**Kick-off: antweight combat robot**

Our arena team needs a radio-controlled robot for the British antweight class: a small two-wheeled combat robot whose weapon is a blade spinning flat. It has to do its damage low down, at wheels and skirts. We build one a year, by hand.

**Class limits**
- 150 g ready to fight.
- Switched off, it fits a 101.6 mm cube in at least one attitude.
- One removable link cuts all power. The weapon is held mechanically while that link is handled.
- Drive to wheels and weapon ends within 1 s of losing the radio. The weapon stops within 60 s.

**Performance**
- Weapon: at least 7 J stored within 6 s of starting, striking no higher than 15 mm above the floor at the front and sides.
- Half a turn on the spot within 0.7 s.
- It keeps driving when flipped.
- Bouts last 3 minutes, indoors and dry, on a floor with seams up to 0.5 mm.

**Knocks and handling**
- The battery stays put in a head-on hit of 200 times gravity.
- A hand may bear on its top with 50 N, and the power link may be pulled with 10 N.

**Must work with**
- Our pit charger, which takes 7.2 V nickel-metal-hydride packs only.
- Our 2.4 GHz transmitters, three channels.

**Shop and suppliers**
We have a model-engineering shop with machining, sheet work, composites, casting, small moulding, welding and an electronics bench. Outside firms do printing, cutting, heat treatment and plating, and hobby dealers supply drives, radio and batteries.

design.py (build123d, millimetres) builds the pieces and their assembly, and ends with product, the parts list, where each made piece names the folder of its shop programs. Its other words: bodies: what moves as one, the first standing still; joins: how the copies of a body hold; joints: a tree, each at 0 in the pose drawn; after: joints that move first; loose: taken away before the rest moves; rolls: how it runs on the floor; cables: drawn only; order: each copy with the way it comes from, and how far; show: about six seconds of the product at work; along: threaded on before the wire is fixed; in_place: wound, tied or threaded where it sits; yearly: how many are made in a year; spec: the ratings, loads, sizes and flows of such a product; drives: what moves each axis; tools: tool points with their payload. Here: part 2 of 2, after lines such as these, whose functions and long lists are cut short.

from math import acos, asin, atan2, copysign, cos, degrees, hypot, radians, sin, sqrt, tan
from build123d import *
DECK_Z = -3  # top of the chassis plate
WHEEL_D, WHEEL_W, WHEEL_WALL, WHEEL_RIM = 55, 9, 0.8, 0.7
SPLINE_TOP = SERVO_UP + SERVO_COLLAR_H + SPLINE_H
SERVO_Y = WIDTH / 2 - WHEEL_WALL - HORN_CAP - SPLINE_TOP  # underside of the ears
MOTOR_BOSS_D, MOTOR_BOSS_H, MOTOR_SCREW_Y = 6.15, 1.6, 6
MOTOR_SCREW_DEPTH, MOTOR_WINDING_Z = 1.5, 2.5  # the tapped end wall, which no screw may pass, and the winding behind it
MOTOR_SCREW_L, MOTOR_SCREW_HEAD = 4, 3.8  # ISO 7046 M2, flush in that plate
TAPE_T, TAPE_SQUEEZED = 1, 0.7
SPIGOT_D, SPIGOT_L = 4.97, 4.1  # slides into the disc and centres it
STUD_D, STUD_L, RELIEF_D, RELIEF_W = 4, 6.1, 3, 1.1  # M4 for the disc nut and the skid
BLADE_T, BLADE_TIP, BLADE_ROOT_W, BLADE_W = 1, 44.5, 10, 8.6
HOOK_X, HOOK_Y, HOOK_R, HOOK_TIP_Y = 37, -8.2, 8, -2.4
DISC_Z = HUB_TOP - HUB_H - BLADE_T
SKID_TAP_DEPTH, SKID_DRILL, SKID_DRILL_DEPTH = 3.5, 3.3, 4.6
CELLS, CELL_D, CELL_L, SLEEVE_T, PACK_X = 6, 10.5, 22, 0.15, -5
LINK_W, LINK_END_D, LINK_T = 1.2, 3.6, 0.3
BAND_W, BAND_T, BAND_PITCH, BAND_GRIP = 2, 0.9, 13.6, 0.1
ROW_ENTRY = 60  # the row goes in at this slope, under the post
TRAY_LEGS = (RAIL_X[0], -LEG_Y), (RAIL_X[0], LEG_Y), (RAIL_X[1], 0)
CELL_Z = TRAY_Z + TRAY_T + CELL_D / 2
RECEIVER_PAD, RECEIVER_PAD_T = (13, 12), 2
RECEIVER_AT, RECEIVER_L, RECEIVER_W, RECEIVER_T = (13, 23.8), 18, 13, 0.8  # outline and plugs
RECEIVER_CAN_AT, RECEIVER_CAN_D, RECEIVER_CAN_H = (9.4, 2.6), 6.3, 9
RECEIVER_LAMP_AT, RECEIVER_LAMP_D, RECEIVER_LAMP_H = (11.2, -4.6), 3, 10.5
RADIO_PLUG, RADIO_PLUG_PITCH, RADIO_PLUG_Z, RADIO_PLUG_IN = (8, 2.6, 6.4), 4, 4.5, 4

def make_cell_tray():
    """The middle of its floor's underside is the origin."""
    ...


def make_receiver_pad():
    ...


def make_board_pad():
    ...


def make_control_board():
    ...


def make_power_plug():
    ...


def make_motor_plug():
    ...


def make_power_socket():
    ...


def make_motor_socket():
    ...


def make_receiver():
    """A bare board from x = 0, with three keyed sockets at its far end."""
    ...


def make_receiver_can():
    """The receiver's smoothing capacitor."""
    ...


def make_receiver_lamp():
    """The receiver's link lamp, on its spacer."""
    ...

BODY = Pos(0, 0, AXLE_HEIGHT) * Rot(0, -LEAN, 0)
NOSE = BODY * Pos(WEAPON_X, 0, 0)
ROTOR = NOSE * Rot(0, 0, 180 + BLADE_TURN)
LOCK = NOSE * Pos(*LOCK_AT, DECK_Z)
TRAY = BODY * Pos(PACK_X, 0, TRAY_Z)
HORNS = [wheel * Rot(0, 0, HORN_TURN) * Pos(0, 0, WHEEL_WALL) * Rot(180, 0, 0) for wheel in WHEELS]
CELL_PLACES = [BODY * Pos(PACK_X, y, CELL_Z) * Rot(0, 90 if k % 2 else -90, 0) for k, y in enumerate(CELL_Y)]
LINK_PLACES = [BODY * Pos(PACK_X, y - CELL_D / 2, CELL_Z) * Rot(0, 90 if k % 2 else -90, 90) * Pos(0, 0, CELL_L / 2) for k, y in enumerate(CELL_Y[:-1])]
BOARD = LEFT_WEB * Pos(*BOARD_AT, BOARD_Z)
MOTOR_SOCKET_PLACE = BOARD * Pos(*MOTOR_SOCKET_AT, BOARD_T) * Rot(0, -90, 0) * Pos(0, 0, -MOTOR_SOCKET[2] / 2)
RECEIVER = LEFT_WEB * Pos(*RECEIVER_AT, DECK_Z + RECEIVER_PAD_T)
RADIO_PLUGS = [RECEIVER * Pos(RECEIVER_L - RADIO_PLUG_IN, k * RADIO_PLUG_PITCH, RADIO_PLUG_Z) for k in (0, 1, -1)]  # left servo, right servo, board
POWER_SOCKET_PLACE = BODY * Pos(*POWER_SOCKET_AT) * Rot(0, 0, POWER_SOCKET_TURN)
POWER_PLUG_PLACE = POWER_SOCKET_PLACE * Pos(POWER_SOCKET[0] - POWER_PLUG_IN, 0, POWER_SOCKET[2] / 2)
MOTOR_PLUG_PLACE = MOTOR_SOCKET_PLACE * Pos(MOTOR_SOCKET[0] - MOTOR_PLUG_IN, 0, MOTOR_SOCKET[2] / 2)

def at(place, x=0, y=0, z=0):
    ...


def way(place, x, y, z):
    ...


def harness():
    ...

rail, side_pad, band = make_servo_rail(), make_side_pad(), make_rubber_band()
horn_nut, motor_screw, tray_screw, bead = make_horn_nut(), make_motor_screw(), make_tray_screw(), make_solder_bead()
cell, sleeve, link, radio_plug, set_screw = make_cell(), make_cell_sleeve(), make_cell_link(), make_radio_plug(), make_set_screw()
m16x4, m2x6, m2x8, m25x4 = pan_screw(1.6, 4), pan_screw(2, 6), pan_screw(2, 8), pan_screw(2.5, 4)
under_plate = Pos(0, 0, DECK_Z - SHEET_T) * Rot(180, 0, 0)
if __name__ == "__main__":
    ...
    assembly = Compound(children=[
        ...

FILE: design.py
        *[place * Pos(0, 0, WHEEL_WALL) * m2x6 for place in HORNS],  # Centre screw
        TRAY * make_cell_tray(),  # Cell tray-1
        *[BODY * Pos(x, y) * under_plate * tray_screw for x, y in TRAY_LEGS],  # Tray screw
        *[place * cell for place in CELL_PLACES],  # Cell
        *[place * sleeve for place in CELL_PLACES[:2] + CELL_PLACES[3:]],  # Green sleeve
        CELL_PLACES[2] * sleeve,  # Grey sleeve-1
        *[place * link for place in LINK_PLACES],  # Cell link
        *[place * Pos(s * CELL_D / 2, 0, LINK_T) * bead for place in LINK_PLACES for s in (-1, 1)],  # Solder bead
        *[BODY * Pos(PACK_X + s * BAND_PITCH / 2, 0, CELL_Z) * Rot(0, 90, 90) * band for s in (-1, 1)],  # Rubber band
        POWER_SOCKET_PLACE * make_power_socket(),  # Power socket-1
        POWER_PLUG_PLACE * make_power_plug(),  # Power plug-1
        BOARD * Pos(0, 0, -TAPE_T) * make_board_pad(),  # Board pad-1
        BOARD * make_control_board(),  # Control board-1
        MOTOR_SOCKET_PLACE * make_motor_socket(),  # Motor socket-1
        MOTOR_PLUG_PLACE * make_motor_plug(),  # Motor plug-1
        RECEIVER * Pos(RECEIVER_PAD[0] / 2 + 0.5, 0, -RECEIVER_PAD_T) * make_receiver_pad(),  # Receiver pad-1
        RECEIVER * make_receiver(),  # Receiver-1
        RECEIVER * Pos(*RECEIVER_CAN_AT, RECEIVER_T) * make_receiver_can(),  # Receiver can-1
        RECEIVER * Pos(*RECEIVER_LAMP_AT, RECEIVER_T) * make_receiver_lamp(),  # Receiver lamp-1
        *[place * radio_plug for place in RADIO_PLUGS],  # Radio plug
    ])


def copies(name, *numbers):
    return [f"{name}-{n}" for n in numbers]


def tapped(d, pitch, start, end):
    return {"male": False, "d": d, "pitch": pitch, "from": start, "to": end}


def wheel_steps(n, outward):
    inward = [-v for v in outward]
    return [
        {"group": f"wheel {n}", "steps": [
            {"put": [f"Wheel-{n}"]},
            {"put": [f"Tyre-{n}"], "in_place": "wound"},
            {"put": [f"Servo horn-{n}"], "from": inward, "travel": 15},
            {"put": copies("Horn screw", 2 * n - 1, 2 * n), "from": outward, "travel": 8},
            {"put": copies("Horn nut", 2 * n - 1, 2 * n), "from": inward, "travel": 10}]},
        {"put": [f"@wheel {n}"], "from": outward, "travel": 15},
        {"put": [f"Centre screw-{n}"], "from": outward, "travel": 10}]


UP, DOWN, AHEAD, ASTERN = way(BODY, 0, 0, 1), way(BODY, 0, 0, -1), way(BODY, -1, 0, 0), way(BODY, 1, 0, 0)
LEFT, RIGHT = [0, -1, 0], [0, 1, 0]
LOCK_OUT = 50
SERVO = "high-power sub-micro hobby servo 9 g, converted to turn on and on, 5 V 0.7 A, 0.15 N m, 83 rpm"
MOTOR = "brushed DC motor 180, 7.2 V, 20000 rpm, 0.022 N m at stall, 2 mm shaft with a flat, suppression capacitor in its end cap"
RADIO = "micro radio receiver 2.4 GHz, 3 channels, 3.5 to 6 V 30 mA, failsafe: no pulses without a link"
CELL = "NiMH cell 1/2 AAA, 1.2 V 210 mAh, high rate, sleeved"
SLEEVES = copies("Green sleeve", 1, 2) + ["Grey sleeve-1"] + copies("Green sleeve", 3, 4, 5)
FOAM = {"material": "foam", "finish": "#f2eee0 plastic"}
BLACK_NYLON = {"material": "PA6", "finish": "black plastic"}

product = {
    "name": "Antweight combat robot with an underslung disc",
    "yearly": 1,
    "pieces": {
        "Chassis": {"folder": "chassis", "material": "PC", "finish": "clear"},
        "Servo rail": {"folder": "servo_rail", "material": "PC", "finish": "clear"},
        "Motor plate": {"folder": "motor_plate", "material": "aluminium 5052-H32", "finish": "aluminium"},
        "Cell tray": {"folder": "cell_tray", "material": "PA12", "finish": "black plastic"},
        "Nose pad": {"folder": "nose_pad", **FOAM},
        "Side pad": {"folder": "side_pad", **FOAM},
        "Board pad": {"folder": "board_pad", **FOAM},
        "Receiver pad": {"folder": "receiver_pad", "material": "foam", "finish": "black rubber"},
        "Wheel": {"folder": "wheel", "material": "aluminium 6061-T6", "finish": "aluminium"},
        "Tyre": {"folder": "tyre", "material": "rubber NR", "finish": "black rubber"},
        "Hub": {"folder": "hub", "material": "aluminium 7075-T6", "finish": "aluminium",
                "threads": [{"male": True, "d": STUD_D, "pitch": 0.7, "from": [0, 0, -SPIGOT_L - RELIEF_W], "to": [0, 0, -SPIGOT_L - STUD_L]}]},
        "Disc": {"folder": "disc", "material": "aluminium 6061-T6", "finish": "polished aluminium"},
        "Blade": {"folder": "blade", "material": "spring steel", "finish": "steel"},
        "Skid nut": {"folder": "skid_nut", "material": "acetal (POM)", "finish": "white plastic",
                     "threads": [tapped(STUD_D, 0.7, [0, 0, 0], [0, 0, -SKID_TAP_DEPTH])]},
        "Lock pin": {"folder": "lock_pin", "material": "acetal (POM)", "finish": "white plastic"},
        "Cell link": {"folder": "cell_link", "material": "copper", "finish": "tin"},
        "Control board": {"folder": "control_board", "material": "FR4", "finish": "dark green plastic"},
        "Servo case": {"bought": SERVO, **BLACK_NYLON, "grams": 8.2},
        "Servo output": {"bought": SERVO, "material": "acetal (POM)", "finish": "white plastic", "grams": 0.3,
                         "threads": [tapped(2, 0.4, [0, 0, SPLINE_TOP], [0, 0, SPLINE_TOP - 5.5])]},
        "Servo horn": {"bought": "servo horn, two arms, 21 teeth, outer holes opened to 1.8", **BLACK_NYLON, "grams": 0.25},
        "Weapon motor": {"bought": MOTOR, "material": "steel", "finish": "zinc steel", "grams": 31,
                         "threads": [tapped(2, 0.4, [0, s * MOTOR_SCREW_Y, 0], [0, s * MOTOR_SCREW_Y, MOTOR_SCREW_DEPTH]) for s in (1, -1)]},
        "Motor shaft": {"bought": MOTOR, "material": "steel", "finish": "steel", "grams": 1},
        "Cell": {"bought": CELL, "material": "steel", "finish": "nickel", "grams": 5.2},
        "Green sleeve": {"bought": CELL, "material": "PVC", "finish": "#0f6a32 plastic", "grams": 0.15},
        "Grey sleeve": {"bought": CELL, "material": "PVC", "finish": "#8a8a86 plastic", "grams": 0.15},
        "Solder bead": {"bought": "lead-free soft solder Sn99.3Cu0.7", "material": "solder", "finish": "tin", "grams": 0.03},
        "Rubber band": {"bought": "rubber band 2 x 0.9, 38 long laid flat", "material": "rubber NR", "finish": "#dca468 rubber", "grams": 0.25},  # stretched 85%, it pulls about 2 N
        "Power socket": {"bought": "keyed 2-way battery socket, angled, 6 A", **BLACK_NYLON, "grams": 0.25},
        "Power plug": {"bought": "keyed 2-way battery plug, 6 A, the removable power link", **BLACK_NYLON, "grams": 0.3},
        "Motor socket": {"bought": "keyed 2-way board socket, mated from above, 2.2 pitch, 5 A", **BLACK_NYLON, "grams": 0.15},
        "Motor plug": {"bought": "keyed 2-way plug, leads from its side, 2.2 pitch, 5 A", **BLACK_NYLON, "grams": 0.1},
        "Receiver": {"bought": RADIO, "material": "FR4", "finish": "#4a4c34 plastic", "grams": 1.4},
        "Receiver can": {"bought": RADIO, "material": "aluminium", "finish": "aluminium", "grams": 0.4},
        "Receiver lamp": {"bought": RADIO, "material": "PC", "finish": "#8fb82a plastic", "grams": 0.1},
        "Radio plug": {"bought": "keyed 3-way micro servo plug, 2 A", **BLACK_NYLON, "grams": 0.15},
        "Rail screw": {"bought": "ISO7045 M2x6"},
        "Servo screw": {"bought": "ISO7045 M2x8"},
        "Tray screw": {"bought": "TAPPING 2.2x9.5"},
        "Motor screw": {"bought": "countersunk screw ISO 7046 M2x4 with a nylon locking patch", "material": "steel", "finish": "zinc steel", "grams": 0.11,  # tightened to 0.1 N m
                        "threads": [{"male": True, "d": 2, "pitch": 0.4, "from": [0, 0, -1.2], "to": [0, 0, -MOTOR_SCREW_L]}]},
        "Centre screw": {"bought": "ISO7045 M2x6"},
        "Horn screw": {"bought": "ISO7045 M1.6x4", "finish": "blackened steel"},
        "Horn nut": {"bought": "ISO4032 M1.6"},
        "Blade screw": {"bought": "ISO7045 M2.5x4"},
        "Set screw": {"bought": "ISO4026 M2.5x4"},
        "Disc nut": {"bought": "ISO4035 M4"},
    },
    "bodies": {
        "chassis": ["Chassis-1"],
        **{name: [f"{piece}-{n}" for piece in ("Servo output", "Servo horn", "Wheel", "Tyre", "Centre screw")]
           + copies("Horn screw", 2 * n - 1, 2 * n) + copies("Horn nut", 2 * n - 1, 2 * n)
           for n, name in ((1, "left wheel"), (2, "right wheel"))},
        "rotor": ["Motor shaft-1", "Hub-1", "Blade-1", "Disc-1", "Disc nut-1", "Skid nut-1", *copies("Set screw", 1, 2), *copies("Blade screw", 1, 2, 3, 4)],
        "lock pin": ["Lock pin-1"],
    },
    "joins": [
        *[[pad, "Chassis-1", "glue"] for pad in ("Nose pad-1", "Side pad-1", "Side pad-2", "Board pad-1", "Receiver pad-1")],
        ["Control board-1", "Board pad-1", "glue"],
        ["Receiver-1", "Receiver pad-1", "glue"],
        ["Power socket-1", "Cell tray-1", "glue"],  # epoxy on the four faces of the post's pocket
        *[[f"Tyre-{n}", f"Wheel-{n}", "glue"] for n in (1, 2)],
        *[[f"Cell link-{n}", f"Cell-{n + k}", "solder"] for n in range(1, CELLS) for k in (0, 1)],  # soft solder, by iron
        *[[f"Solder bead-{2 * n - k}", f"Cell link-{n}", "solder"] for n in range(1, CELLS) for k in (0, 1)],
        *[[f"Rubber band-{n}", other, "tie"] for n in (1, 2) for other in ("Cell tray-1", *SLEEVES)],  # closed loops that hold by their stretch
        # medium thread locker on what spins
        *[[screw, "Disc-1", "glue"] for screw in copies("Blade screw", 1, 2, 3, 4)],
        *[[part, "Hub-1", "glue"] for part in ("Set screw-1", "Set screw-2", "Disc nut-1")],
        *[[f"Horn nut-{n}", f"Horn screw-{n}", "glue"] for n in (1, 2, 3, 4)],
        ["Motor socket-1", "Control board-1", "solder"],
        # plugs hold by their spring contacts
        ["Motor plug-1", "Motor socket-1", "press"],
        ["Power plug-1", "Power socket-1", "press"],
        *[[f"Radio plug-{n}", "Receiver-1", "press"] for n in (1, 2, 3)],
    ],
    "joints": [
        {"name": "left wheel", "type": "hinge", "on": "chassis", "moves": "left wheel", "at": list(at(BODY, y=-SERVO_Y)), "axis": LEFT},
        {"name": "right wheel", "type": "hinge", "on": "chassis", "moves": "right wheel", "at": list(at(BODY, y=SERVO_Y)), "axis": LEFT},
        {"name": "weapon", "type": "hinge", "on": "chassis", "moves": "rotor", "at": list(at(NOSE, z=DECK_Z)), "axis": DOWN, "after": {"lock pin": LOCK_OUT}},
        {"name": "lock pin", "type": "slide", "on": "chassis", "moves": "lock pin", "at": list(at(LOCK)), "axis": UP, "range": [0, LOCK_OUT], "loose": True},
    ],
    "drives": [
        {"joint": "left wheel", "by": ["Servo case-1", "Servo output-1"], "rated": 0.05, "peak": 0.15, "speed": 500},
        {"joint": "right wheel", "by": ["Servo case-2", "Servo output-2"], "rated": 0.05, "peak": 0.15, "speed": 500},
        {"joint": "weapon", "by": ["Weapon motor-1", "Motor shaft-1"], "rated": 0.004, "peak": 0.007, "speed": 120000},  # peak at the board's current limit; speed with no load
    ],
    "tools": [{"on": "Blade-1", "at": list(at(ROTOR, BLADE_TIP, HOOK_TIP_Y, DISC_Z)), "payload_kg": 0}],
    "rolls": {"along": [-1, 0, 0], "wheels": [["left wheel", "Tyre-1"], ["right wheel", "Tyre-2"]]},
    # 7.2 V rail: six cells in series, 0.65 ohm inside -> pack leads -> power socket and plug -> red and blue leads -> J1 and fuse F1.
    #   It carries 1.6 A in a run and 3.4 A at most; a short draws 11 A, three times F1's 3.5 A.
    #   The power plug is the stop: pulled, it cuts all three drives.
    # Weapon motor, 1.2 A running: switch Q2 -> shunt R7 -> J2 -> motor plug -> red and pale leads -> tags, and back through Q1.
    #   Controller U2 starts it from channel 3, only after the stick has been low for 1 s, and chops Q1 to hold the current to 2 A (4.5 W in a jammed motor).
    #   It cuts the motor at once on a short, after 3 s of jam, and after 0.2 s without pulses. Apart from U2, Q2 opens 0.3 s after the last pulse.
    # 5 V rail: step-down converter U1, 2 A -> J3 -> three-core lead -> receiver (30 mA), whose channel 3 comes back on the same lead.
    #   With the blade jammed and both servos stalled the pack stands at 5.7 V on average, and the rail holds.
    #   In a run-up with both servos stalled the rail sinks to 4.7 V, or 4.2 V on a part-used pack; the receiver needs 3.5 V.
    # Left and right servo, 0.7 A each when stalled, with their own drivers: three-core leads from channels 1 and 2. Without pulses they stand.
    # There are no brakes, encoders or fans, and no lead crosses a joint.
    "cables": harness(),
    "order": [
        {"put": ["Chassis-1"]},
        {"put": copies("Servo rail", 1, 2), "from": UP, "travel": 30},
        {"put": copies("Rail screw", 1, 2, 3, 4), "from": DOWN, "travel": 10},
        {"put": ["Side pad-1", "Side pad-2", "Board pad-1", "Receiver pad-1"], "from": UP, "travel": 30},
        {"put": ["Nose pad-1"], "from": ASTERN, "travel": 8},
        {"put": ["Weapon motor-1", "Motor shaft-1"], "from": UP, "travel": 40},
        {"put": ["Motor plate-1"], "from": DOWN, "travel": 12},
        {"put": copies("Motor screw", 1, 2), "from": DOWN, "travel": 12},
        {"put": ["Servo case-1", "Servo output-1"], "from": UP, "travel": 25},  # the lead drops into the rear rail's waist
        {"put": copies("Servo screw", 1, 2), "from": LEFT, "travel": 20},
        {"put": ["Servo case-2", "Servo output-2"], "from": UP, "travel": 25},
        {"put": copies("Servo screw", 3, 4), "from": RIGHT, "travel": 20},
        {"group": "board", "steps": [
            {"put": ["Control board-1"]},
            {"put": ["Motor socket-1"], "from": UP, "travel": 5}]},
        {"put": ["@board"], "from": UP, "travel": 40},
        {"put": ["Motor plug-1"], "from": UP, "travel": 30},
        {"put": ["Receiver-1", "Receiver can-1", "Receiver lamp-1"], "from": UP, "travel": 30},
        {"put": copies("Radio plug", 1, 2, 3), "path": [way(RECEIVER, RADIO_PLUG_IN + 1, 0, 0), way(BODY, 0, 0, 30)]},
        {"group": "cells", "steps": [
            *[{"put": [f"Cell-{n}", SLEEVES[n - 1]], "from": UP, "travel": 15} for n in range(1, CELLS + 1)],
            {"put": copies("Cell link", 1, 3, 5), "from": AHEAD, "travel": 5},
            {"put": copies("Cell link", 2, 4), "from": ASTERN, "travel": 5},
            {"put": copies("Solder bead", *range(1, 2 * CELLS - 1)), "in_place": "poured"}]},
        {"group": "pack", "steps": [
            {"put": ["Cell tray-1"]},
            {"put": ["@cells"], "from": way(BODY, 0, -cos(radians(ROW_ENTRY)), sin(radians(ROW_ENTRY))), "travel": 20},
            {"put": copies("Rubber band", 1, 2), "in_place": "wound"},  # stretched over the ends of the row
            {"put": ["Power socket-1"], "from": UP, "travel": 5}]},
        {"put": ["@pack"], "from": UP, "travel": 30},
        {"put": copies("Tray screw", 1, 2, 3), "from": DOWN, "travel": 12},
        *wheel_steps(1, LEFT),
        *wheel_steps(2, RIGHT),
        {"group": "rotor", "steps": [
            {"put": ["Disc-1"]},
            {"put": ["Blade-1"], "from": UP, "travel": 5},
            {"put": ["Hub-1"], "from": UP, "travel": 15},
            {"put": copies("Blade screw", 1, 2, 3, 4), "from": UP, "travel": 8},
            {"put": ["Disc nut-1"], "from": DOWN, "travel": 10},
            {"put": ["Skid nut-1"], "from": DOWN, "travel": 10}]},
        # The rotor is now balanced to 0.1 g mm: on a 2 mm mandrel across knife edges, the inside of the disc's rim is scraped on the heavy side.
        {"put": ["@rotor"], "from": DOWN, "travel": 15},
        {"put": ["Set screw-1"], "from": way(ROTOR, 0, 1, 0), "travel": 30},
        {"put": ["Set screw-2"], "from": way(ROTOR, 0, -1, 0), "travel": 30},
        {"put": ["Lock pin-1"], "from": UP, "travel": LOCK_OUT},  # in before the power plug, and out after it, in the arena
        {"put": ["Power plug-1"], "from": way(POWER_PLUG_PLACE, 1, 0, 0), "travel": 8},
    ],
    "show": [
        {"move": {"lock pin": LOCK_OUT}, "seconds": 0.4},
        {"move": {"weapon": 720}, "seconds": 1.2},
        {"move": {"roll": 140, "weapon": 3600}, "seconds": 2, "steady": True},
        {"move": {"roll": 0, "weapon": 6480}, "seconds": 2, "steady": True},
        {"move": {"weapon": 7200}, "seconds": 0.8},
        {"move": {"lock pin": 0}, "seconds": 0.4},
    ],
    # The mass is an estimate, with the leads and without the lock pin; the class limit is 150 g.
    # The loads are the motors' stall torques, a hand that bears down on the pack, the pack's 200 g in a hit, and the pull on the power plug.
    "spec": {"grams": 149, "volts": 7.2, "size": [134, 99, 57],
             "loads": [{"joint": "left wheel", "newton_metres": 0.15}, {"joint": "right wheel", "newton_metres": 0.15},
                       {"joint": "weapon", "newton_metres": 0.022}, {"on": "Cell tray-1", "newtons": 50, "way": DOWN},
                       {"on": "Cell tray-1", "newtons": 70, "way": AHEAD},
                       {"on": "Power socket-1", "newtons": 10, "way": way(POWER_SOCKET_PLACE, 1, 0, 0)}]},
}
